**Kick-off: isolated thyristor/diode power module**

Our customers build rectifiers, welders, heater controls and motor drives. They need one compact module that holds a thyristor and a diode in series, with the midpoint brought out. Linked at its outer terminals, it must also pass current both ways, with one half-wave controlled. We plan 20,000 a year at a middle price: industrial quality, no premium extras.

**Electrical**
- Mains up to 500 V rms; each element blocks at least twice the mains peak.
- 200 A average through each element, continuously, with the module's base at 85 °C.
- 2,500 V AC for one minute between the live parts and the heat sink.
- Welders load and unload it all day: 100,000 load cycles.

**Fits to existing equipment**
- Greased heat sink with four M5 screws on 38 × 80 mm.
- Modules stand side by side, so no more than 55 mm wide.
- Three busbars in line along the module. The midpoint busbar lies 30 mm above the sink. The cathode busbar is 42.5 mm further on and the anode busbar 35 mm beyond that, both 50 mm above the sink. Nothing may stand higher.
- M8 busbar screws, 9 Nm, reaching up to 13 mm below the busbar. The installer works from above with one tool.
- Trigger plug from above, at the end away from the midpoint busbar: keyed, for two DIN 46244 tabs, 2.8 × 0.8 mm, 5.5 mm apart and 8.5 mm free. It carries 0.5 A pulses and pushes or pulls up to 40 N on each tab.

**Surroundings and handling**
- Closed cabinet, dusty, with occasional condensation. The cabinet guards the bare terminals.
- Outer insulating parts to UL 94 V-0.
- At most 800 g, since fitters hold it in one hand while they start the screws.

Processes and suppliers are open. Show me where the heat goes and what survives the load cycles before you draw the case.

**Design reasoning**

## What the numbers ask for

The peak of 500 V mains is 707 V, so each chip must block 1,414 V. The 1,400 V class falls just short, so I take 1,600 V.

A half-wave of 200 A average is 200 × π/2 = 314 A rms. With the outer terminals linked, the midpoint carries both half-waves: 314 × √2 = 444 A rms.

I choose 30 mm chips rated 250 A. The thyristor loses 306 W at that current, so about 306 × 200/250 = 245 W here. Its junction limit is 130 °C, which leaves 45 K above the base.

## Two chips, one heat path each

| Choice | Alternative | Why it loses |
|---|---|---|
| Chips pressed between molybdenum discs | Chips soldered to copper | Copper outgrows silicon by 14 ppm/K. At a 15 mm radius and a 32 K swing, that shears the solder 7 µm in every load cycle |
| Two stacks in line, 35 mm apart | Side by side across the module | Two 30 mm chips need 60 mm; the limit is 55 |
| | One column, chip on chip | The lower path carries both losses. The diode adds 280 × 200/250 = 224 W: 85 + 469 × 0.13 = 146 °C |
| Aluminium nitride insulator, 2 mm | Alumina, 2 mm | Adds about 0.125 K/W, so the junction reaches about 147 °C |
| Diode cathode down, thyristor anode down | Both chips the same way up | The midpoint strap would have to step from under one chip to over the other and match a stack height |

With the chips turned this way, the midpoint terminal lies flat under both chips. The other two terminals lie on top.

Heat passes through 1.5 mm of molybdenum, 2 mm of copper, 2 mm of ceramic and 7 mm of copper base. Over a 27 mm circle (573 mm²), t/kA gives 0.019 + 0.009 + 0.021 + 0.031 = 0.08 K/W. I estimate another 0.05 K/W for the contacts, still to be tested. The junction then reaches 85 + 245 × 0.13 = 117 °C.

## Holding 15 MPa on silicon for years

Each stack is pressed with 8,500 N: 8,500/573 = 15 MPa. Three nested disc springs give 2,840 N each at 0.49 mm travel, and the clamp plate flexes about 0.2 mm more. If the contacts settle by 0.06 mm, the force falls by 0.06/0.69 = 9%. With the plate alone as the spring it would fall by nearly a third.

Four M4 screws pull the plate down at 2,125 N each, or 242 MPa on 8.78 mm²; a class 10.9 button head bears about 0.8 × 830 = 664 MPa. They thread 5.3 mm into the copper base and stop 1.7 mm above the sink face. The copper threads govern, at about 2,125/(π × 4 × 5.3 × 0.75) = 43 MPa in shear; the bar's temper and its creep when hot must be settled before release. The case carries none of this force.

The 2.5 mm clamp plate is hardened spring steel. At the root of an ear, 2,125 N × 4.4 mm over a 13 mm width gives about 690 MPa. I expect about 950 MPa at the peak, to be tested.

The clamp bows the base toward the sink between the screws. At 5 mm thick it would bow (7/5)³ = 2.7 times as much. At 10 mm the base alone adds about 116 g, which takes the module from 680 g to within a few grams of the 800 g limit. So it is 7 mm; the bow that remains has still to be worked out.

## Keeping 2,500 V off the clamps

The clamp is earthed and the upper feet are live. A pressure piece of epoxy moulding compound parts them by 3.5 mm, but only 1.1 mm of it lies over the gate contact and the lead's channel. Being a thermoset, it resists creep in the heat better than a thermoplastic.

The clamp screws pass close to the live feet, so moulded sleeves surround them. These also centre the chips, with about 0.13 mm play. At the upper foot a sleeve wall is 0.9 mm thick.

Silicone gel fills the case to 34 mm above the sink, 2 mm over the screw heads, against dust and condensation. A hard potting would lock the springs.

## Getting copper out to three busbars

All power terminals are 2 mm copper. The outer two have a 16 mm neck: 314/32 = 9.8 A/mm². The midpoint strap is 19 mm wide, 38 mm², but 30 mm² between two nicks: 444/30 = 15 A/mm². That is high for a free bar. These straps are short and lose heat into their feet and the busbars: over about 40 mm, ρJ²L²/8k leaves the midpoint strap less than 3 K above its ends.

The outer terminals stand straight while the cover comes down over them, and are then folded over captive M8 nuts. A pad folded beforehand would stop the cover.

Each nut sits in a hexagonal pocket, so one tool is enough. A closed well gives the screw 15 mm below the busbar face. Tightening pulls nut, strap and busbar together and leaves the plastic only the torque.

The midpoint terminal leaves over a nose. Housing pegs in its nicks take busbar push and pull. A 0.3 mm adhesive bed keeps the nose from lifting its foot off the ceramic.

## Reaching the gate

The gate is in the middle of a clamped chip. A headed pin passes through a 5.5 mm hole in the cathode foot and the upper disc, pushed by its own small spring. The spring rate is 79,000 × 0.3⁴/(8 × 2.7³ × 3) = 1.35 N/mm, and 1.8 mm of compression gives 2.4 N. A lead runs out through a channel in the pressure piece. The return lead is soldered to a tag on the cathode foot.

The control tabs press into a bridge in the housing. The cover's socket floor sits 0.3 mm above their shoulders and catches them when the plug is pulled.

## Pieces, materials and processes at 20,000 a year

| Piece | Material | Process and what it asks |
|---|---|---|
| Base plate | Copper, nickel plated | Sawn bar, milled; M3 and M4 threads tapped through |
| Housing, cover | PBT-GF30 V0 | Injection moulded; drafted, nose cored from below |
| Three power terminals | Copper ETP, nickel plated | Progressive die; one thickness, inside radii of 2 mm or more |
| Insulating discs | Aluminium nitride | Pressed, sintered, lapped; loaded mainly in compression |
| Buffer discs | Molybdenum | Blanked, lapped |
| Pressure pieces | Epoxy moulding compound | Compression moulded; open channel, drafted sides |
| Thrust pieces | 16MnCr5 | Cold headed, case hardened, ground |
| Clamp plates | Spring steel | Blanked, drilled, hardened |
| Contact cup, cap | PPS-GF40 | Injection moulded; straight pull |
| Contact pin | Copper, silver plated | Headed from wire |
| Contact spring | Spring steel, silver plated | Coiled |
| Contact lug | Brass, tinned | Progressive die |
| Control tabs | Phosphor bronze, tinned | Progressive die |

Bought: both chips, DIN 2093 disc springs 28 × 14.2 × 1.5, ISO 7380 screws M4 × 28 (not a standard length) and M3 × 8, ISO 4032 M8 nuts, leads and gel.

## Building from the sink upward

1. Cement the ceramics under the housing floor. Paste their faces, then glue and screw the housing to the base.
2. Drop the nut into the nose and bed the midpoint terminal.
3. Add the chips between their discs, the upper terminals and the gate contact.
4. Add pressure pieces, thrust pieces, springs and clamp plates. A press sets 8,500 N while the screws are run down.
5. Lay the leads over the clamps and press in the tabs.
6. Glue on the cover, fill with gel under vacuum and cure.
7. Drop in the upper nuts and fold the straps.
8. Test blocking, firing and isolation.

## Check against the brief

| Target | Verdict |
|---|---|
| Blocks twice the mains peak | Met by chip rating: 1,600 V against 1,414 V; each module tested |
| 200 A average, base at 85 °C | To be tested; 117 °C estimated against 130 °C |
| 2,500 V AC isolation | To be tested |
| 100,000 load cycles | To be tested |
| M5 on 38 × 80 mm | Met |
| Width 55 mm | Met: 50 mm |
| Busbar positions; nothing above 50 mm | Positions met as drawn. Pads at exactly 50 mm leave no tolerance: the cover's ridges, and the fold over them, must be set lower by the spread in height; height to be measured after folding |
| Screw reach 13 mm | Met: 15 mm at all three |
| 9 Nm from above, one tool | Nuts captive; pocket strength to be tested |
| Trigger tabs 2.8 × 0.8, 5.5 apart, 8.5 free | Met; keyed socket, open upward, at the end away from the midpoint busbar |
| 0.5 A pulses; 40 N on a tab | To be tested |
| Dust, occasional condensation | To be tested |
| UL 94 V-0 | Met by material grade, if it is listed V-0 at the 1.1 mm rim |
| 800 g | Met: 680 g |
| Middle price | Not costed; needs quotes for 20,000 a year |

Weak spots that stay open:
- Settling costs clamp force, and nothing readjusts it. If cycling shows more than 0.06 mm, the springs need more travel.
- The 0.9 mm sleeve walls depend on sound moulding, and on no air being trapped round the screws. Cut-open samples must show both.
- The midpoint strap runs at a high current density. We must ask the buyer how hot the busbar gets.
- The gel-filled case is not hermetic, and a failed module is replaced whole. The buyer has yet to agree to either.

design.py (build123d, millimetres) builds the pieces and their assembly, and ends with product, the parts list, where each made piece names the folder of its shop programs. Its other words: joins: how the copies of a body hold; order: each copy with the way it comes from, and how far; stands: false if it is held, hung or bolted down; mounted: what a wall, door or bench holds; set: formed after fitting; part_of: the larger machine; yearly: how many are made in a year; spec: the ratings, loads, sizes and flows of such a product; tools: tool points with their payload; harnesses: wires and cables with their ends, holds and runs, cut to length; fills: oil, gas, sand, potting or vacuum in a vessel, not drawn.

FILE: design.py
"""Thyristor/diode module, 1600 V 250 A, with pressure contacts and an isolated copper base."""
from build123d import *


# Base plate: module 50, for four M5 screws
BASE_W, BASE_L, BASE_T = 50, 92, 7
BASE_CORNER, BASE_EDGE = 0.6, 0.3
FIX_X, FIX_Y, FIX_D, FIX_SINK = 38, 80, 6.6, 7.6
PEG_HOLE, PEG_DEPTH = 4.2, 3

# Power terminals: three M8 busbar faces at 42.5 and 35
STACK_Y, NOSE_Y = 17.5, -60
STRAP_TOP, TONGUE_TOP = 50, 30
STRAP_T, STRAP_W, BOLT_D = 2, 16, 10
PAD_W, PAD_TIP, PAD_HEEL, PAD_R = 18, 12.5, 14, 2
BOLT_SLOT_L, BOLT_SLOT_W = 10.5, 9
RISER_X, FOLD_R = 19.5, 2.5
TONGUE_W, TONGUE_TIP, TONGUE_R = 19, 9, 0.5
NICK_Y, NICK_W, NICK_DEPTH = 10, 2.4, 2
TONGUE_HEEL, RISER_Y = 14, -41
FOOT_D, FOOT_BLEND, BEND_R = 27, 2, 2
TAG_X, TAG_Y, TAG_W, TAG_HOLE = -17.5, -5, 5, 1.6  # solder tag of the auxiliary cathode
NUT_AF, NUT_H, NUT_D = 13, 6.8, 8  # ISO 4032 M8
POCKET_AF, POCKET_DEPTH, POCKET_LEAD = 13.4, 7.2, 0.9
WELL_D, SCREW_ROOM = 9, 15  # takes 14.5 of screw under the busbar face

# Housing
WALL, THIN_WALL, DRAFT, RIB_DRAFT, EDGE_R = 2, 1.5, 1, 0.5, 0.5
BODY_W, BODY_L, NECK_W, BAY_R, CORNER_R = 50, 69, 26, 6, 1
FRAME_FRONT, FRONT, REAR, SEAM = -47, -48.5, 46.5, 32.5
NOSE_TIP, NOSE_TOP, NOSE_R, RAMP = -69.5, 29.6, 2, 2
CHIN_TIP, CHIN_ROOT = 16.5, 13
PLAY = 0.2
RIM, LIP_H, GLUE_GAP, COVER_WALL = 1.1, 1.5, 0.25, 2.2  # stepped seam
BEAD_H, FLOOR_T, EAR_ROOM, BED_GAP = 0.8, 1, 0.5, 0.3
SLEEVE_D, SLEEVE_BORE, SLEEVE_TOP, SLEEVE_DRAFT = 6.6, 4.4, 20, 0.6
WEB_X, WEB_Y, WEB_D = 14.5, 33, 4.5  # webs from the outer sleeves to the wall
HOLD_X, HOLD_Y, HOLD_PAD, HOLD_TOP, HOLD_HOLE, PEG_L = 19.3, 29, 6.8, 9.5, 3.4, 2.5  # screws and pegs into the base
HOLD_D, HOLD_L, HOLD_HEAD_D, HOLD_HEAD_H, HOLD_KEY = 3, 8, 5.7, 1.65, 2  # ISO 7380 M3x8
BRIDGE_FRONT, BRIDGE_TOP, BRIDGE_T = 37.5, 31, 3

# Cover
COVER_TOP, BEVEL, APRON_GAP = 47, 2.5, 0.5
PIP_W, PIP_PITCH = 0.6, 5
FILL_X, FILL_D = 12, 3.5  # under the pads
SLOT_X, SLOT_W, SLOT_L = 19.2, 3.2, 18.6
RIDGE_X, RIDGE_W = 15.6, 1.6
SOCKET_TOP, SOCKET_X, SOCKET_Y, SOCKET_W, SOCKET_L = 43.5, 6.1, 41.8, 10.6, 6.4
BLANK_DEPTH, KEY_X, KEY = 6.5, 8.6, 1.5

# Control tabs: DIN 46244, 2.8 x 0.8; the inner one is the gate
TAB_W, TAB_T, TAB_TOP, TAB_PITCH = 2.8, 0.8, 44, 5.5
TAB_LEAD, TAB_HOLE, TAB_HOLE_DOWN = 0.7, 1.2, 3.2
TAB_FREE, TAB_ARM, TAB_HEEL, SHOULDER_H, FUNNEL = 8.5, 3.5, 2, 2.7, 15
SHANK_W, SHANK_L, BARB, BARB_L = 2.6, 4, 0.1, 1.2

# Chip stacks and clamps
CLAMP_FORCE = 8500  # N, for 15 MPa on each chip; 0.06 of settling takes off less than a tenth
CERAMIC_D, CERAMIC_T, BRIM_D, BRIM_T = 28, 2, 32, 0.7
BUFFER_T, GATE_HOLE = 1.5, 5.5
CHIP_D, CHIP_T, CHIP_RIM = 30, 0.5, 0.8
PRESS_D, PRESS_W, PRESS_T, PRESS_RIM, PRESS_SEAT, CHANNEL_W = 34, 32, 3.5, 1.2, 31, 3
THRUST_T, HUB_D, HUB_H, HUB_ROOT = 2.5, 14, 4.2, 0.2
DISC_OD, DISC_ID, DISC_T, DISC_CONE = 28, 14.2, 1.5, 0.65  # DIN 2093 A 28
DISCS, DISC_TRAVEL = 3, 0.49  # nested, each giving 2840 N at this travel
CLAMP_PITCH, CLAMP_T, CLAMP_WAIST, EAR_R, EAR_BLEND, CLAMP_HOLE = 26, 2.5, 29, 3.8, 8, 4.5  # 950 MPa, and 0.2 more travel
SCREW_D, SCREW_L, HEAD_D, HEAD_H, HEAD_KEY = 4, 28, 7.6, 2.2, 2.5  # ISO 7380 M4x28, class 10.9

# Spring contact of the gate, heights from the pin's tip
PIN_D, PIN_L, PIN_HEAD_D, PIN_HEAD_H = 1.2, 2, 3, 0.4
SPRING_D, SPRING_WIRE, SPRING_L, SPRING_FREE = 3, 0.3, 2.4, 4.2
CUP_D, CUP_BORE, CUP_LIFT, SHELL = 5.2, 3.4, 0.5, 0.8
CAP_D, CAP_SKIRT = 7.2, 1.2
LUG_T, LUG_D, LUG_TAIL, LUG_REACH, EYE_D, EYE_HOLE = 0.3, 4.4, 1.4, 5.5, 2.2, 1

# Levels, from the base up
FLOOR_Z = BASE_T + BEAD_H
LOW_FOOT = BASE_T + CERAMIC_T
LOW_BUFFER = LOW_FOOT + STRAP_T
CHIP_Z = LOW_BUFFER + BUFFER_T
HIGH_BUFFER = CHIP_Z + CHIP_T
HIGH_FOOT = HIGH_BUFFER + BUFFER_T
PRESS_Z = HIGH_FOOT + STRAP_T
THRUST_Z = PRESS_Z + PRESS_T
DISC_Z = THRUST_Z + THRUST_T
CLAMP_Z = DISC_Z + DISCS * DISC_T + DISC_CONE - DISC_TRAVEL
TONGUE_Z = TONGUE_TOP - STRAP_T
DECK = TONGUE_Z - BED_GAP  # so that the nose can't lift the foot of terminal 1
SOCKET_FLOOR = TAB_TOP - TAB_FREE
SOCKET_UNDER = SOCKET_FLOOR - THIN_WALL
TAB_EYE_Z = BRIDGE_TOP + SHOULDER_H / 2
SPRING_Z = PIN_L + PIN_HEAD_H
LUG_Z = SPRING_Z + SPRING_L
CONTACT_H = LUG_Z + LUG_T + SHELL

# Places
THYRISTOR, DIODE = Pos(0, -STACK_Y), Pos(0, STACK_Y) * Rot(Z=180)
STACKS = [THYRISTOR, DIODE]
GATE = THYRISTOR * Pos(Z=HIGH_BUFFER) * Rot(Z=180)
SCREWS = [stack * corner for stack in STACKS for corner in GridLocations(CLAMP_PITCH, CLAMP_PITCH, 2, 2)]
HOLDS = [Pos(side * HOLD_X, side * y) for side in (-1, 1) for y in (0, HOLD_Y)]
PEGS = [Pos(side * HOLD_X, -side * HOLD_Y) for side in (-1, 1)]
NUTS = [Pos(0, y, top - POCKET_DEPTH) * Rot(Z=30) for y, top in ((NOSE_Y, DECK), (-STACK_Y, COVER_TOP), (STACK_Y, COVER_TOP))]
TAB_XS = [SOCKET_X - TAB_PITCH / 2, SOCKET_X + TAB_PITCH / 2]
TAB_HOLES = [(0, TAB_TOP - TAB_HOLE_DOWN - BRIDGE_TOP), (-TAB_ARM, TAB_EYE_Z - BRIDGE_TOP)]
TABS = [Plane.YZ.location * Pos(SOCKET_Y, BRIDGE_TOP, x) for x in TAB_XS]

STANDING = (Align.CENTER, Align.CENTER, Align.MIN)
HANGING = (Align.CENTER, Align.CENTER, Align.MAX)
FROM_X, FROM_Y = (Align.MIN, Align.CENTER), (Align.CENTER, Align.MIN)


def level(z):
    return Plane.XY.offset(z)


def case_plan(inset, front, rear=BODY_L / 2, corner=0):
    """Outline of the case: a body with necks between the bays of the fixing screws."""
    with BuildSketch() as plan:
        Rectangle(BODY_W - 2 * inset, BODY_L - 2 * inset)
        with Locations((0, front + inset)):
            Rectangle(NECK_W - 2 * inset, rear - front - 2 * inset, align=FROM_Y)
        bays = [v for v in plan.vertices() if abs(v.X) <= NECK_W / 2 and abs(v.Y) <= BODY_L / 2]
        corners = [v for v in plan.vertices() if v not in bays]
        fillet(bays, BAY_R + inset)
        if corner:
            fillet(corners, corner)
    return plan.sketch


def nut_pocket(top, busbar):
    """Room for a captive nut, and the closed well for the screw's tip."""
    with BuildPart() as room:
        with BuildSketch(level(top)):
            RegularPolygon(POCKET_AF / 2, 6, major_radius=False, rotation=30)
        extrude(amount=-POCKET_DEPTH, taper=RIB_DRAFT)
        with BuildSketch(level(top)):
            Circle(WELL_D / 2)
        extrude(amount=busbar - SCREW_ROOM - top, taper=RIB_DRAFT)
    return room.part


def nut_boss(top, busbar):
    # The walls round a nut pocket and its well
    with BuildPart() as boss:
        with BuildSketch(level(top - WALL)):
            RegularPolygon(POCKET_AF / 2 + WALL, 6, major_radius=False, rotation=30)
        extrude(amount=-POCKET_DEPTH, taper=DRAFT)
        with BuildSketch(level(top)):
            Circle(WELL_D / 2 + WALL)
        extrude(amount=busbar - SCREW_ROOM - THIN_WALL - top, taper=DRAFT)
    return boss.part


def make_base_plate():
    with BuildPart() as base:
        Box(BASE_W, BASE_L, BASE_T, align=STANDING)
        chamfer(base.edges().filter_by(Axis.Z), BASE_CORNER)
        chamfer(base.edges().filter_by(Plane.XY), BASE_EDGE)
        with Locations(level(BASE_T)):
            with GridLocations(FIX_X, FIX_Y, 2, 2):
                CounterSinkHole(FIX_D / 2, FIX_SINK / 2, counter_sink_angle=90)
            # M4 and M3 tapped right through, and blind holes for the housing's pegs
            with Locations(*SCREWS):
                Hole(SCREW_D / 2)
            with Locations(*HOLDS):
                Hole(HOLD_D / 2)
            with Locations(*PEGS):
                Hole(PEG_HOLE / 2, PEG_DEPTH)
    return base.part


def nose():
    """The overhang that carries terminal 1, cored out from below."""
    with BuildPart() as part:
        with BuildSketch(level(SEAM)) as plan:
            with Locations((0, NOSE_TIP)):
                Rectangle(NECK_W, FRAME_FRONT + WALL - NOSE_TIP, align=FROM_Y)
            fillet(plan.vertices().group_by(Axis.Y)[0], NOSE_R)
        outside = extrude(amount=CHIN_ROOT - SEAM, taper=DRAFT)
        with BuildSketch(Plane.YZ):
            Polygon((FRONT, SEAM), (NOSE_TIP, SEAM), (NOSE_TIP, NOSE_TOP), (FRONT - RAMP, NOSE_TOP), align=None)
            Polygon((NOSE_TIP, CHIN_TIP), (NOSE_TIP, CHIN_ROOT), (FRONT, CHIN_ROOT), align=None)
        extrude(amount=NECK_W, both=True, mode=Mode.SUBTRACT)
        fillet(part.edges().filter_by_position(Axis.Z, NOSE_TOP - PLAY, SEAM - PLAY), EDGE_R)
        with BuildSketch(level(CHIN_ROOT)):
            with Locations((0, NOSE_TIP + WALL)):
                RectangleRounded(NECK_W - 2 * WALL, FRAME_FRONT - NOSE_TIP - WALL, CORNER_R, align=FROM_Y)
                Rectangle(WELL_D, WELL_D, align=FROM_Y, mode=Mode.SUBTRACT)
        extrude(amount=DECK - WALL - CHIN_ROOT, taper=RIB_DRAFT, mode=Mode.SUBTRACT)
        with Locations((0, NOSE_Y)):
            add(nut_boss(DECK, TONGUE_TOP))
            add(nut_pocket(DECK, TONGUE_TOP), mode=Mode.SUBTRACT)
        add(outside, mode=Mode.INTERSECT)
    return part.part


def make_housing():
    with BuildPart() as housing:
        with BuildSketch(level(SEAM)):
            add(case_plan(0, FRAME_FRONT, REAR, CORNER_R))
        extrude(amount=BASE_T - SEAM, taper=DRAFT)
        add(nose())
        with BuildSketch(level(SEAM)):
            add(case_plan(WALL, FRAME_FRONT, REAR, CORNER_R))
        extrude(amount=FLOOR_Z + FLOOR_T - SEAM, taper=DRAFT, mode=Mode.SUBTRACT)
        # The floor laps over the brims of the ceramics; its sleeves insulate the clamp screws and centre the stacks
        with BuildSketch(level(FLOOR_Z)):
            with Locations(*STACKS):
                Circle(CERAMIC_D / 2 + GLUE_GAP)
        extrude(amount=FLOOR_T, mode=Mode.SUBTRACT)
        with BuildSketch(level(FLOOR_Z)):
            with Locations(*SCREWS):
                Circle(SLEEVE_D / 2)
            with GridLocations(2 * WEB_X, 2 * WEB_Y, 2, 2):
                Circle(WEB_D / 2)
        extrude(amount=SLEEVE_TOP - FLOOR_Z, taper=SLEEVE_DRAFT)
        # Bridge for the control tabs, cored from below, and ribs that guide the two risers
        with BuildSketch(level(BASE_T)):
            add(case_plan(RIM, FRAME_FRONT, REAR))
            split(bisect_by=Plane.ZX.offset(BRIDGE_FRONT))
            rib_x = RISER_X - STRAP_T / 2
            with Locations(*STACKS), Locations((rib_x, 0)), GridLocations(0, STRAP_W + THIN_WALL + 2 * PLAY, 1, 2):
                Rectangle(BODY_W / 2 - RIM - rib_x, THIN_WALL, align=FROM_X)
        extrude(amount=BRIDGE_TOP - BASE_T, taper=RIB_DRAFT)
        with BuildSketch(Location((0, SOCKET_Y, BASE_T))):
            RectangleRounded(2 * SOCKET_W, SOCKET_L - WALL, CORNER_R)
        extrude(amount=BRIDGE_TOP - BRIDGE_T - BASE_T, taper=RIB_DRAFT, mode=Mode.SUBTRACT)
        with Locations(*[(x, SOCKET_Y, BRIDGE_TOP) for x in TAB_XS]):
            Box(TAB_T, SHANK_W, BRIDGE_T, align=HANGING, mode=Mode.SUBTRACT)
        # Bed of silicone adhesive under the floor, pads for the housing screws, and pegs into the base
        with BuildSketch(level(BASE_T)):
            add(case_plan(THIN_WALL, -BASE_L / 2, BASE_L / 2))
        extrude(amount=BEAD_H, mode=Mode.SUBTRACT)
        with BuildSketch(level(BASE_T)):
            with Locations(*HOLDS, *PEGS):
                RectangleRounded(HOLD_PAD, HOLD_PAD, CORNER_R)
        extrude(amount=HOLD_TOP - BASE_T)
        with BuildSketch(level(BASE_T)):
            with Locations(*PEGS):
                Circle((PEG_HOLE - PLAY) / 2)
        extrude(amount=-PEG_L, taper=DRAFT)
        with BuildSketch(level(BASE_T)):
            with Locations(*SCREWS):
                Circle(SLEEVE_BORE / 2)
            with Locations(*HOLDS):
                Circle(HOLD_HOLE / 2)
        extrude(amount=SLEEVE_TOP - BASE_T, taper=-SLEEVE_DRAFT, mode=Mode.SUBTRACT)
        # Room for the ears of the clamp plates
        with BuildSketch(level(CLAMP_Z - WALL)):
            with GridLocations(CLAMP_PITCH, 2 * STACK_Y + CLAMP_PITCH, 2, 2):
                Circle(EAR_R + EAR_ROOM)
        extrude(amount=SEAM - CLAMP_Z + WALL, taper=-RIB_DRAFT, mode=Mode.SUBTRACT)
        # Rebate for the cover's lip, and the bed of terminal 1
        with BuildSketch(level(SEAM)):
            add(case_plan(RIM, FRONT, REAR))
        extrude(amount=-LIP_H, mode=Mode.SUBTRACT)
        with BuildSketch(level(DECK)):
            with Locations((0, NOSE_TIP)):
                Rectangle(TONGUE_W + 2 * PLAY, RISER_Y - NOSE_TIP, align=FROM_Y)
        extrude(amount=SEAM - DECK, taper=-DRAFT, mode=Mode.SUBTRACT)
        # Pegs in the nicks of terminal 1 take the busbar's push and pull
        with BuildSketch(Location((0, NOSE_Y + NICK_Y, DECK))):
            with GridLocations(TONGUE_W, 0, 2, 1):
                SlotOverall(2 * (NICK_DEPTH - PLAY), NICK_W - 2 * PLAY)
        extrude(amount=NOSE_TOP - DECK)
    return housing.part


def cover_hollow():
    # The room inside the cover, which steps down under the control sockets
    inset = PLAY + COVER_WALL
    with BuildPart() as room:
        with BuildSketch(level(SEAM)):
            add(case_plan(inset, FRONT))
        extrude(amount=COVER_TOP - WALL - SEAM, taper=DRAFT)
        chamfer(room.edges().group_by(Axis.Z)[-1], BEVEL / 2)
        with BuildSketch(level(SEAM)):
            add(case_plan(inset, FRONT, REAR))
        extrude(amount=SOCKET_TOP - WALL - SEAM, taper=DRAFT)
        with BuildSketch(level(SOCKET_TOP)):
            with Locations((0, SOCKET_Y - SOCKET_L / 2 - WALL - PLAY)):
                Rectangle(BODY_W, NECK_W, align=FROM_Y)
        extrude(amount=SOCKET_UNDER - SOCKET_TOP, taper=DRAFT, mode=Mode.SUBTRACT)
        with BuildSketch(Location((-SOCKET_X, SOCKET_Y - COVER_WALL / 2, SOCKET_UNDER))):
            RectangleRounded(SOCKET_W - WALL, SOCKET_L - PLAY, CORNER_R)
        extrude(amount=SOCKET_TOP - BLANK_DEPTH - SOCKET_FLOOR, taper=DRAFT)
    return room.part


def make_cover():
    with BuildPart() as cover:
        with BuildSketch(level(SEAM)):
            add(case_plan(PLAY, FRONT))
        extrude(amount=COVER_TOP - SEAM, taper=DRAFT)
        chamfer(cover.edges().group_by(Axis.Z)[-1], BEVEL)
        fillet([e for e in cover.edges() if e.center().Z > SEAM + 1], EDGE_R)
        with BuildSketch(level(SEAM)):
            add(case_plan(PLAY, FRONT, REAR, EDGE_R))
            Rectangle(BODY_W - 2 * BEVEL, REAR, align=FROM_Y, mode=Mode.INTERSECT)
        extrude(amount=SOCKET_TOP - SEAM, taper=DRAFT)
        add(cover_hollow(), mode=Mode.SUBTRACT)
        # Lip in the housing's rebate
        with BuildSketch(level(SEAM)):
            add(case_plan(RIM + GLUE_GAP, FRONT, REAR))
            add(case_plan(PLAY + COVER_WALL, FRONT, REAR), mode=Mode.SUBTRACT)
        extrude(amount=GLUE_GAP - LIP_H)
        # Apron over terminal 1: its back is sealed into the bed to dam the gel, and its pips hold the tongue down
        with BuildSketch(level(SEAM)):
            with Locations((0, FRONT + PLAY)):
                Rectangle(PAD_W, COVER_WALL, align=FROM_Y)
        extrude(amount=TONGUE_TOP + APRON_GAP - SEAM)
        with BuildSketch(Location((0, FRONT + RIM, SEAM))):
            Rectangle(TONGUE_W, PLAY + COVER_WALL - RIM, align=FROM_Y)
        extrude(amount=TONGUE_TOP + PLAY - SEAM)
        with BuildSketch(Location((0, FRONT + PLAY, TONGUE_TOP))):
            with GridLocations(PIP_PITCH, 0, 3, 1):
                Rectangle(PIP_W, COVER_WALL, align=FROM_Y)
        extrude(amount=APRON_GAP)
        # Nut pockets with a lead-in
        with Locations(*STACKS):
            add(nut_boss(COVER_TOP, STRAP_TOP))
            add(nut_pocket(COVER_TOP, STRAP_TOP), mode=Mode.SUBTRACT)
        chamfer([e for mouth in cover.faces().sort_by(Axis.Z)[-1].inner_wires() for e in mouth.edges()], POCKET_LEAD)
        # Strap slots, filling holes for the gel, and the ridges that the straps are folded over
        with BuildSketch(level(COVER_TOP)):
            with Locations(*STACKS), Locations((SLOT_X, 0)):
                Rectangle(SLOT_W, SLOT_L)
            with Locations(*STACKS), Locations((FILL_X, 0)):
                Circle(FILL_D / 2)
        extrude(amount=-WALL, mode=Mode.SUBTRACT)
        with Locations(*STACKS), Locations((RIDGE_X, 0, COVER_TOP)):
            Box(RIDGE_W, SLOT_L, STRAP_TOP - STRAP_T - COVER_TOP, align=STANDING)
        fillet(cover.edges().group_by(Axis.Z)[-1].filter_by(Axis.Y), EDGE_R)
        # Control sockets with a key notch; the unused one is blanked off
        for side, floor in (1, SOCKET_FLOOR), (-1, SOCKET_TOP - BLANK_DEPTH):
            with BuildSketch(level(SOCKET_TOP)):
                with Locations((side * SOCKET_X, SOCKET_Y)):
                    Rectangle(SOCKET_W, SOCKET_L)
                with Locations((side * KEY_X, SOCKET_Y - SOCKET_L / 2)):
                    Rectangle(KEY, KEY, rotation=45)
            extrude(amount=floor - SOCKET_TOP, taper=DRAFT, mode=Mode.SUBTRACT)
        # Slots that funnel the tabs in as the cover comes down
        with BuildSketch(level(SOCKET_FLOOR)):
            with Locations(*[(x, SOCKET_Y) for x in TAB_XS]):
                Rectangle(TAB_T + 2 * PLAY, TAB_W + 2 * PLAY)
        extrude(amount=-THIN_WALL, taper=-FUNNEL, mode=Mode.SUBTRACT)
    return cover.part


def foot_plan():
    """Foot of terminals 2 and 3, with its neck toward +x. It is as wide as the chip, so that the sleeves centre both."""
    with BuildSketch() as plan:
        Circle(CHIP_D / 2)
        Rectangle(CHIP_D / 2 + PLAY, STRAP_W, align=FROM_X)
        fillet(plan.vertices().filter_by_position(Axis.X, 1, CHIP_D / 2), FOOT_BLEND)
    return plan.sketch


def cathode_foot_plan():
    """The foot with a solder tag for the lead that returns the gate current."""
    with BuildSketch() as plan:
        add(foot_plan())
        SlotCenterPoint((TAG_X / 2, TAG_Y), (TAG_X, TAG_Y), TAG_W)
        fillet(plan.vertices().filter_by_position(Axis.X, -CHIP_D / 2, 0), FOOT_BLEND / 2)
    return plan.sketch


def common_feet_plan():
    """The two feet of terminal 1, in one plane."""
    with BuildSketch() as plan:
        with Locations(*STACKS):
            Circle(FOOT_D / 2)
        with Locations((0, STACK_Y)):
            Rectangle(TONGUE_W, 2 * STACK_Y + FOOT_D / 2 + PLAY, align=(Align.CENTER, Align.MAX))
        fillet([v for v in plan.vertices() if abs(v.X) < TONGUE_W / 2 + PLAY and v.Y > -STACK_Y - FOOT_D / 2], FOOT_BLEND)
    return plan.sketch


def pad_plan():
    """Busbar pad of terminals 2 and 3, with its neck toward +x."""
    with BuildSketch() as plan:
        with Locations((-PAD_TIP, 0)):
            Rectangle(PAD_TIP + PAD_HEEL + (PAD_W - STRAP_W) / 2, PAD_W, align=FROM_X)
        chamfer(plan.vertices().group_by(Axis.X)[-1], (PAD_W - STRAP_W) / 2)
        fillet(plan.vertices().group_by(Axis.X)[0], PAD_R)
    return plan.sketch


def tongue_plan():
    """Busbar pad of terminal 1, with its heel toward +y."""
    with BuildSketch() as plan:
        with Locations((0, -TONGUE_TIP)):
            Rectangle(TONGUE_W, TONGUE_TIP + TONGUE_HEEL, align=FROM_Y)
        fillet(plan.vertices().group_by(Axis.Y)[0], TONGUE_R)
        with Locations((-TONGUE_W / 2, NICK_Y), (TONGUE_W / 2, NICK_Y)):
            SlotOverall(2 * NICK_DEPTH, NICK_W, mode=Mode.SUBTRACT)
    return plan.sketch


def make_common_terminal():
    """It lies flat under the thyristor's anode and the diode's cathode."""
    low, top = LOW_FOOT + STRAP_T / 2, TONGUE_Z + STRAP_T / 2
    with BuildPart() as strap:
        with BuildLine(Plane.YZ):
            FilletPolyline((NOSE_Y + TONGUE_HEEL, top), (RISER_Y, top), (RISER_Y, low), (-STACK_Y, low), radius=BEND_R + STRAP_T / 2)
        with BuildSketch(Plane.XZ.offset(-NOSE_Y - TONGUE_HEEL)):
            with Locations((0, top)):
                Rectangle(TONGUE_W, STRAP_T)
        sweep()
        with BuildSketch(level(LOW_FOOT)):
            add(common_feet_plan())
        with BuildSketch(Location((0, NOSE_Y, TONGUE_Z))):
            add(tongue_plan())
            Circle(BOLT_D / 2, mode=Mode.SUBTRACT)
        extrude(amount=STRAP_T)
    return strap.part


def folded_strap(foot):
    """A foot, a riser at +x, and a pad that is folded back over the cover once this is on."""
    low, top = HIGH_FOOT + STRAP_T / 2, STRAP_TOP - STRAP_T / 2
    with BuildPart() as strap:
        with BuildLine(Plane.XZ):
            FilletPolyline((0, low), (RISER_X, low), (RISER_X, SEAM), radius=BEND_R + STRAP_T / 2)
            FilletPolyline((RISER_X, SEAM), (RISER_X, top), (0, top), radius=FOLD_R + STRAP_T / 2)
        with BuildSketch(Plane.YZ):
            with Locations((0, low)):
                Rectangle(STRAP_W, STRAP_T)
        sweep()
        with BuildSketch(level(HIGH_FOOT)):
            add(foot)
        with BuildSketch(level(STRAP_TOP - STRAP_T)):
            add(pad_plan())
        extrude(amount=STRAP_T)
        with BuildSketch(level(STRAP_TOP)):
            SlotOverall(BOLT_SLOT_L, BOLT_SLOT_W)
        extrude(amount=-STRAP_T, mode=Mode.SUBTRACT)
    return strap.part


def make_cathode_terminal():
    with BuildPart() as strap:
        add(folded_strap(cathode_foot_plan()))
        with Locations(level(PRESS_Z)):
            Hole(GATE_HOLE / 2, STRAP_T)
            with Locations((TAG_X, TAG_Y)):
                Hole(TAG_HOLE / 2, STRAP_T)
    return strap.part


def make_anode_terminal():
    return folded_strap(foot_plan())


def make_insulating_disc():
    """Its brim, cemented under the housing's floor, makes the way from foot to base 4 long."""
    with BuildPart() as disc:
        Cylinder(BRIM_D / 2, BRIM_T, align=STANDING)
        Cylinder(CERAMIC_D / 2, CERAMIC_T, align=STANDING)
    return disc.part


def make_buffer_disc():
    with BuildPart() as disc:
        Cylinder(FOOT_D / 2, BUFFER_T, align=STANDING)
    return disc.part


def make_gate_buffer_disc():
    with BuildPart() as disc:
        add(make_buffer_disc())
        Hole(GATE_HOLE / 2)
    return disc.part


def make_chip():
    """Silicon wafer, anode at z = 0; its rubber rim centres the buffer discs."""
    with BuildPart() as chip:
        with BuildSketch(level(-CHIP_RIM)):
            Circle(CHIP_D / 2)
            Circle((FOOT_D + PLAY) / 2, mode=Mode.SUBTRACT)
        extrude(amount=CHIP_T + 2 * CHIP_RIM)
        Cylinder(CHIP_D / 2, CHIP_T, align=STANDING)
    return chip.part


def pressure_hollow():
    """Room for the foot and the gate contact. The lead's channel runs right across, to keep the load central."""
    with BuildPart() as room:
        with BuildSketch():
            Circle(PRESS_SEAT / 2)
            Rectangle(PRESS_D, CLAMP_PITCH)
        extrude(amount=-PRESS_RIM)
        with BuildSketch():
            Circle(CAP_D / 2 + PLAY)
            Rectangle(PRESS_D, CHANNEL_W)
        extrude(amount=HIGH_BUFFER + CONTACT_H - PRESS_Z, taper=DRAFT)
    return room.part


def make_pressure_piece():
    """The sleeves centre it; its upper rim centres the thrust piece, and the lower one keeps the channel along the strap."""
    with BuildPart() as piece:
        with BuildSketch(level(-PRESS_RIM)):
            Circle(PRESS_D / 2)
            Rectangle(PRESS_W, BODY_L, mode=Mode.INTERSECT)  # clear of the strap's bend
            with GridLocations(CLAMP_PITCH, CLAMP_PITCH, 2, 2):
                Circle((SLEEVE_D + PLAY) / 2, mode=Mode.SUBTRACT)
        extrude(amount=PRESS_T + 2 * PRESS_RIM, taper=RIB_DRAFT)
        with BuildSketch(level(PRESS_T)):
            Circle(FOOT_D / 2 + PLAY)
        extrude(amount=PRESS_RIM, taper=-DRAFT, mode=Mode.SUBTRACT)
        add(pressure_hollow(), mode=Mode.SUBTRACT)
    return piece.part


def make_thrust_piece():
    """Its hub guides the disc springs, and its flange spreads their force over the pressure piece."""
    with BuildPart() as piece:
        Cylinder(FOOT_D / 2, THRUST_T, align=STANDING)
        Cylinder(HUB_D / 2, THRUST_T + HUB_H, align=STANDING)
        root, rim = piece.edges().filter_by(GeomType.CIRCLE).group_by(Axis.Z)[1].sort_by(SortBy.RADIUS)
        chamfer([rim, piece.edges().sort_by(Axis.Z)[-1]], EDGE_R)
        fillet(root, HUB_ROOT)
    return piece.part


def make_disc_spring():
    """As fitted, pressed down by DISC_TRAVEL, with its inner edge on z = 0."""
    rise = DISC_CONE - DISC_TRAVEL
    with BuildPart() as disc:
        with BuildSketch(Plane.XZ):
            Polygon((DISC_ID / 2, 0), (DISC_OD / 2, rise), (DISC_OD / 2, rise + DISC_T), (DISC_ID / 2, DISC_T), align=None)
            fillet(vertices(), HUB_ROOT)
        revolve()
    return disc.part


def clamp_plan():
    """A square that covers the disc springs, with an ear at each corner."""
    with BuildSketch() as plan:
        Rectangle(CLAMP_WAIST, CLAMP_WAIST)
        with GridLocations(CLAMP_PITCH, CLAMP_PITCH, 2, 2):
            Circle(EAR_R)
        fillet([v for v in plan.vertices() if max(abs(v.X), abs(v.Y)) < CLAMP_WAIST / 2 + PLAY], EAR_BLEND)
    return plan.sketch


def make_clamp_plate():
    with BuildPart() as plate:
        extrude(clamp_plan(), CLAMP_T)
        with GridLocations(CLAMP_PITCH, CLAMP_PITCH, 2, 2):
            Hole(CLAMP_HOLE / 2)
    return plate.part


def make_contact_pin():
    with BuildPart() as pin:
        Cylinder(PIN_D / 2, PIN_L, align=STANDING)
        with Locations(level(PIN_L)):
            Cylinder(PIN_HEAD_D / 2, PIN_HEAD_H, align=STANDING)
    return pin.part


def make_contact_spring():
    with BuildPart() as spring:
        Cylinder(SPRING_D / 2, SPRING_L, align=STANDING)
        Hole(SPRING_D / 2 - SPRING_WIRE)
    return spring.part


def make_contact_cup():
    with BuildPart() as cup:
        with BuildSketch(level(LUG_Z - CAP_SKIRT)) as waist:
            Circle(CUP_D / 2)
        extrude(amount=CAP_SKIRT)
        extrude(waist.sketch, CUP_LIFT + CAP_SKIRT - LUG_Z, taper=DRAFT)
        with BuildSketch(level(LUG_Z)):
            Circle(CUP_BORE / 2)
        extrude(amount=CUP_LIFT + SHELL - LUG_Z, taper=RIB_DRAFT, mode=Mode.SUBTRACT)
        Hole((PIN_D + PLAY) / 2)
    return cup.part


def cap_hollow():
    """The seat for the cup, and the slot for the lug's tail."""
    with BuildPart() as room:
        with BuildSketch(level(CONTACT_H - SHELL)):
            Circle((CUP_D + PLAY) / 2)
            Rectangle(CAP_D, LUG_TAIL + 2 * PLAY, align=FROM_X)
        extrude(amount=-CAP_SKIRT)
    return room.part


def make_contact_cap():
    with BuildPart() as cap:
        with Locations(level(CONTACT_H)):
            Cylinder(CAP_D / 2, SHELL + CAP_SKIRT, align=HANGING)
        chamfer(cap.edges().sort_by(Axis.Z)[-1], PLAY)
        add(cap_hollow(), mode=Mode.SUBTRACT)
    return cap.part


def lug_plan():
    with BuildSketch() as plan:
        Circle(LUG_D / 2)
        Rectangle(LUG_REACH, LUG_TAIL, align=FROM_X)
        with Locations((LUG_REACH, 0)):
            Circle(EYE_D / 2)
        fillet(plan.vertices().filter_by_position(Axis.X, 0, LUG_REACH), LUG_T)
    return plan.sketch


def make_contact_lug():
    with BuildPart() as lug:
        extrude(lug_plan(), LUG_T)
        with Locations((LUG_REACH, 0)):
            Hole(EYE_HOLE / 2)
    return lug.part


def tab_plan():
    """Blade and barbed shank along y, from the underside of a shoulder that carries the solder eye."""
    with BuildSketch() as plan:
        Rectangle(TAB_W, TAB_TOP - BRIDGE_TOP, align=FROM_Y)
        with Locations((0, -SHANK_L)):
            Rectangle(SHANK_W, SHANK_L, align=FROM_Y)
        rows = plan.vertices().group_by(Axis.Y)
        chamfer(rows[0] + rows[-1], TAB_LEAD)
        with Locations((TAB_HEEL, 0)):  # shut in between bridge and socket floor
            RectangleRounded(TAB_HEEL + TAB_ARM + SHOULDER_H / 2, SHOULDER_H, TAB_T / 3, align=(Align.MAX, Align.MIN))
        roots = plan.vertices().filter_by_position(Axis.Y, -PLAY, SHOULDER_H + PLAY)
        fillet([v for v in roots if abs(v.X) < TAB_W / 2 + PLAY], TAB_T / 4)
        with Locations((0, -BARB_L), (0, -2 * BARB_L)):  # barbs that bite into the slot
            Trapezoid(SHANK_W + 2 * BARB, BARB_L, 80, rotation=180)
    return plan.sketch


def make_control_tab():
    with BuildPart() as tab:
        extrude(tab_plan(), TAB_T / 2, both=True)
        with Locations(*TAB_HOLES):
            Hole(TAB_HOLE / 2)
    return tab.part


def button_screw(d, length, head_d, head_h, key):
    with BuildPart() as screw:
        with BuildSketch(Plane.XZ):
            with BuildLine():
                side = Polyline((0.6 * key, head_h), (0, head_h), (0, 0), (head_d / 2, 0), (head_d / 2, 0.15 * head_h))
                RadiusArc(side @ 0, side @ 1, 0.6 * head_d)
            make_face()
        revolve()
        Cylinder(d / 2, length, align=HANGING)
        with BuildSketch(level(head_h)):
            RegularPolygon(key / 2, 6, major_radius=False)
        extrude(amount=-key / 2, mode=Mode.SUBTRACT)
    return screw.part


def make_clamp_screw():
    return button_screw(SCREW_D, SCREW_L, HEAD_D, HEAD_H, HEAD_KEY)


def make_housing_screw():
    return button_screw(HOLD_D, HOLD_L, HOLD_HEAD_D, HOLD_HEAD_H, HOLD_KEY)


def make_terminal_nut():
    with BuildPart() as nut:
        with BuildSketch():
            RegularPolygon(NUT_AF / 2, 6, major_radius=False)
        extrude(amount=NUT_H)
        Hole(NUT_D / 2)
    return nut.part


if __name__ == "__main__":
    ceramic, buffer, pressure, plate = make_insulating_disc(), make_buffer_disc(), make_pressure_piece(), make_clamp_plate()
    thrust, disc, screw, small_screw = make_thrust_piece(), make_disc_spring(), make_clamp_screw(), make_housing_screw()
    nut, tab = make_terminal_nut(), make_control_tab()
    assembly = Compound(children=[
        Location() * make_base_plate(),  # Base plate-1
        Location() * make_housing(),  # Housing-1
        Location() * make_cover(),  # Cover-1
        Location() * make_common_terminal(),  # Common terminal-1
        THYRISTOR * make_cathode_terminal(),  # Cathode terminal-1
        DIODE * make_anode_terminal(),  # Anode terminal-1
        *[stack * Pos(Z=BASE_T) * ceramic for stack in STACKS],  # Insulating disc
        *[place * Pos(Z=HOLD_TOP) * small_screw for place in HOLDS],  # Housing screw
        THYRISTOR * Pos(Z=LOW_BUFFER) * buffer,  # Buffer disc-1
        THYRISTOR * Pos(Z=CHIP_Z) * make_chip(),  # Thyristor chip-1
        THYRISTOR * Pos(Z=HIGH_BUFFER) * make_gate_buffer_disc(),  # Gate buffer disc-1
        DIODE * Pos(Z=LOW_BUFFER) * buffer,  # Buffer disc-2
        DIODE * Pos(Z=HIGH_BUFFER) * Rot(X=180) * make_chip(),  # Diode chip-1
        DIODE * Pos(Z=HIGH_BUFFER) * buffer,  # Buffer disc-3
        *[stack * Pos(Z=PRESS_Z) * pressure for stack in STACKS],  # Pressure piece
        *[stack * Pos(Z=THRUST_Z) * thrust for stack in STACKS],  # Thrust piece
        *[stack * Pos(Z=DISC_Z + n * DISC_T) * disc for stack in STACKS for n in range(DISCS)],  # Disc spring
        *[stack * Pos(Z=CLAMP_Z) * plate for stack in STACKS],  # Clamp plate
        *[place * Pos(Z=CLAMP_Z + CLAMP_T) * screw for place in SCREWS],  # Clamp screw
        GATE * make_contact_cup(),  # Contact cup-1
        GATE * make_contact_pin(),  # Contact pin-1
        GATE * Pos(Z=SPRING_Z) * make_contact_spring(),  # Contact spring-1
        GATE * Pos(Z=LUG_Z) * make_contact_lug(),  # Contact lug-1
        GATE * make_contact_cap(),  # Contact cap-1
        *[place * tab for place in TABS],  # Control tab
        *[place * nut for place in NUTS],  # Terminal nut
    ])


def copies(piece, places):
    return [f"{piece}-{n + 1}" for n in range(len(places))]


def down(*names):
    return {"put": list(names), "from": [0, 0, 1], "travel": 60}


def bench(name, first, *others):
    return {"group": name, "steps": [{"put": [first]}, *[down(copy) for copy in others]]}


def lead(n, net, colour, copy, at, out, length, way):
    """One control lead, up beside the stack and over the clamps to its tab. Both ends are soldered on the bench;
    it hangs over the housing's side until the clamps are tight and its tab is pressed in."""
    arm_end = SOCKET_Y - TAB_ARM - SHOULDER_H / 2
    return {"name": f"{net} lead", "after": f"Control tab-{n}",
            "ends": {"eye": {"on": copy, "by": "solder", "at": list(at.position), "out": out, "after": copy},
                     "tab": {"on": f"Control tab-{n}", "by": "solder", "at": [TAB_XS[n - 1], arm_end, TAB_EYE_Z], "out": [0, -1, 0]}},
            "runs": [["eye", length, *way, "tab"]],
            "wires": [[net, "eye.1", "tab.1", f"AWG24 silicone 3000 V {colour}", 0.15]]}


product = {
    "name": "Thyristor/diode power module 1600 V 250 A",
    "yearly": 20000,
    "pieces": {
        "Base plate": {"folder": "base_plate", "material": "copper", "finish": "nickel"},
        "Housing": {"folder": "housing", "material": "PBT-GF30 V0", "finish": "#efede0 plastic"},
        "Cover": {"folder": "cover", "material": "PBT-GF30 V0", "finish": "#efede0 plastic"},
        "Common terminal": {"folder": "common_terminal", "material": "copper ETP", "finish": "nickel"},
        "Cathode terminal": {"folder": "cathode_terminal", "material": "copper ETP", "finish": "nickel", "set": True},
        "Anode terminal": {"folder": "anode_terminal", "material": "copper ETP", "finish": "nickel", "set": True},
        "Insulating disc": {"folder": "insulating_disc", "material": "ceramic AlN", "finish": "light grey ceramic"},
        "Buffer disc": {"folder": "buffer_disc", "material": "molybdenum", "finish": "silver"},
        "Gate buffer disc": {"folder": "gate_buffer_disc", "material": "molybdenum", "finish": "silver"},
        "Pressure piece": {"folder": "pressure_piece", "material": "epoxy moulding compound", "finish": "black plastic"},
        "Thrust piece": {"folder": "thrust_piece", "material": "case-hardening steel 16MnCr5", "finish": "blackened steel"},
        "Clamp plate": {"folder": "clamp_plate", "material": "spring steel", "finish": "blackened steel"},
        "Contact cup": {"folder": "contact_cup", "material": "PPS-GF40", "finish": "brown plastic"},
        "Contact cap": {"folder": "contact_cap", "material": "PPS-GF40", "finish": "brown plastic"},
        "Contact pin": {"folder": "contact_pin", "material": "copper", "finish": "silver"},
        "Contact spring": {"folder": "contact_spring", "material": "spring steel", "finish": "silver"},
        "Contact lug": {"folder": "contact_lug", "material": "brass C260", "finish": "tin"},
        "Control tab": {"folder": "control_tab", "material": "phosphor bronze", "finish": "tin"},
        "Thyristor chip": {"bought": "thyristor chip 30 mm, centre gate, 1600 V 250 A, 306 W lost", "material": "silicon",
                           "finish": "dark grey", "grams": 1.2},
        "Diode chip": {"bought": "rectifier diode chip 30 mm, 1600 V 250 A, 280 W lost", "material": "silicon",
                       "finish": "dark grey", "grams": 1.2},
        "Disc spring": {"bought": "disc spring DIN 2093 A, 28 x 14.2 x 1.5, as pressed to 2840 N", "material": "spring steel 51CrV4",
                        "finish": "phosphated, dark grey", "grams": 5.4},
        "Clamp screw": {"bought": "ISO7380 M4x28"},
        "Housing screw": {"bought": "ISO7380 M3x8"},
        "Terminal nut": {"bought": "ISO4032 M8", "finish": "zinc steel"},
    },
    # Glue is silicone adhesive on the case, epoxy on the cap, and a locking sealant on the threads
    "joins": [*[["Housing-1", copy, "glue"] for copy in ("Base plate-1", "Common terminal-1", "Cover-1")],
              *[["Housing-1", copy, "glue"] for copy in copies("Insulating disc", STACKS)],
              ["Cover-1", "Common terminal-1", "glue"], ["Contact cap-1", "Contact cup-1", "glue"],
              *[[tab, "Housing-1", "press"] for tab in copies("Control tab", TABS)],
              *[[screw, "Base plate-1", "glue"] for screw in copies("Clamp screw", SCREWS) + copies("Housing screw", HOLDS)]],
    # A press sets the clamp force while the screws are run down, before the adhesive cures.
    # Both faces of each ceramic get a film of heat-conducting paste. Once the seam and the bed of terminal 1 are sealed,
    # gel is let in through the cover under vacuum; then terminals 2 and 3 are folded. These have no step
    "order": [
        {"put": ["Base plate-1"]},
        {"group": "frame", "steps": [{"put": copies("Insulating disc", STACKS)}, down("Housing-1")]}, down("@frame"),
        down(*copies("Housing screw", HOLDS), "Terminal nut-1"), down("Common terminal-1"),
        bench("diode", "Buffer disc-2", "Diode chip-1", "Buffer disc-3"), down("@diode"),
        bench("thyristor", "Buffer disc-1", "Thyristor chip-1", "Gate buffer disc-1"), down("@thyristor"),
        down("Anode terminal-1", "Cathode terminal-1"),
        bench("gate", *[f"Contact {name}-1" for name in ("cup", "pin", "spring", "lug", "cap")]), down("@gate"),
        down(*copies("Pressure piece", STACKS)), down(*copies("Thrust piece", STACKS)),
        *[down(f"Disc spring-{n}", f"Disc spring-{n + DISCS}") for n in range(1, DISCS + 1)],
        down(*copies("Clamp plate", STACKS)), down(*copies("Clamp screw", SCREWS)),
        down(*copies("Control tab", TABS)), down("Cover-1"), down("Terminal nut-2", "Terminal nut-3"),
    ],
    "harnesses": [lead(1, "Gate", "yellow", "Contact lug-1", GATE * Pos(LUG_REACH + EYE_D / 2, 0, LUG_Z + LUG_T / 2), [-1, 0, 0], 85,
                       [[-16, -17.5, 18], [-20.5, -16, 25], [-14, -12, 31.5], [-3, -2, 31.5], [2, 22, 31.5]]),
                  lead(2, "Cathode", "red", "Cathode terminal-1", THYRISTOR * Pos(TAG_X, TAG_Y, PRESS_Z), [0, 0, 1], 85,
                       [[-17.5, -22.5, 27], [-11, -20, 31.5], [3, -8, 31.5], [6, 22, 31.5]])],
    "fills": [{"in": "Housing-1", "of": "silicone gel potting", "litres": 0.049}],  # to z = 34, 2 over the screw heads
    "stands": False,
    "mounted": ["Base plate-1"],
    "part_of": "power converter",
    "spec": {"mates": [["Base plate-1", "module 50"], *[[f"Terminal nut-{n}", "M8"] for n in (1, 2, 3)],
                       *[[f"Control tab-{n}", "DIN 46244 tab 2.8 x 0.8"] for n in (1, 2)]],
             "swap": {"pull": [0, 0, 1], "grip": "Housing-1", "release": "four M5 and three M8 screws", "live": False, "tools": True},
             # Volts are repetitive peak (mains to 500 rms), amps the average of each chip, ka a surge of 10 ms
             "volts": 1600, "amps": 250, "hz": 50, "ka": 7, "watts_lost": 586, "cooling": "base on a heat sink", "ip": 0,
             "size": [BASE_W, REAR - NOSE_TIP, STRAP_TOP], "grams": 680,
             "loads": [{"on": f"{name}-{n}", "newtons": CLAMP_FORCE, "way": [0, 0, way], "at": [0, y, CLAMP_Z]}
                       for name, way in (("Clamp plate", 1), ("Thrust piece", -1)) for n, y in ((1, -STACK_Y), (2, STACK_Y))]},
}
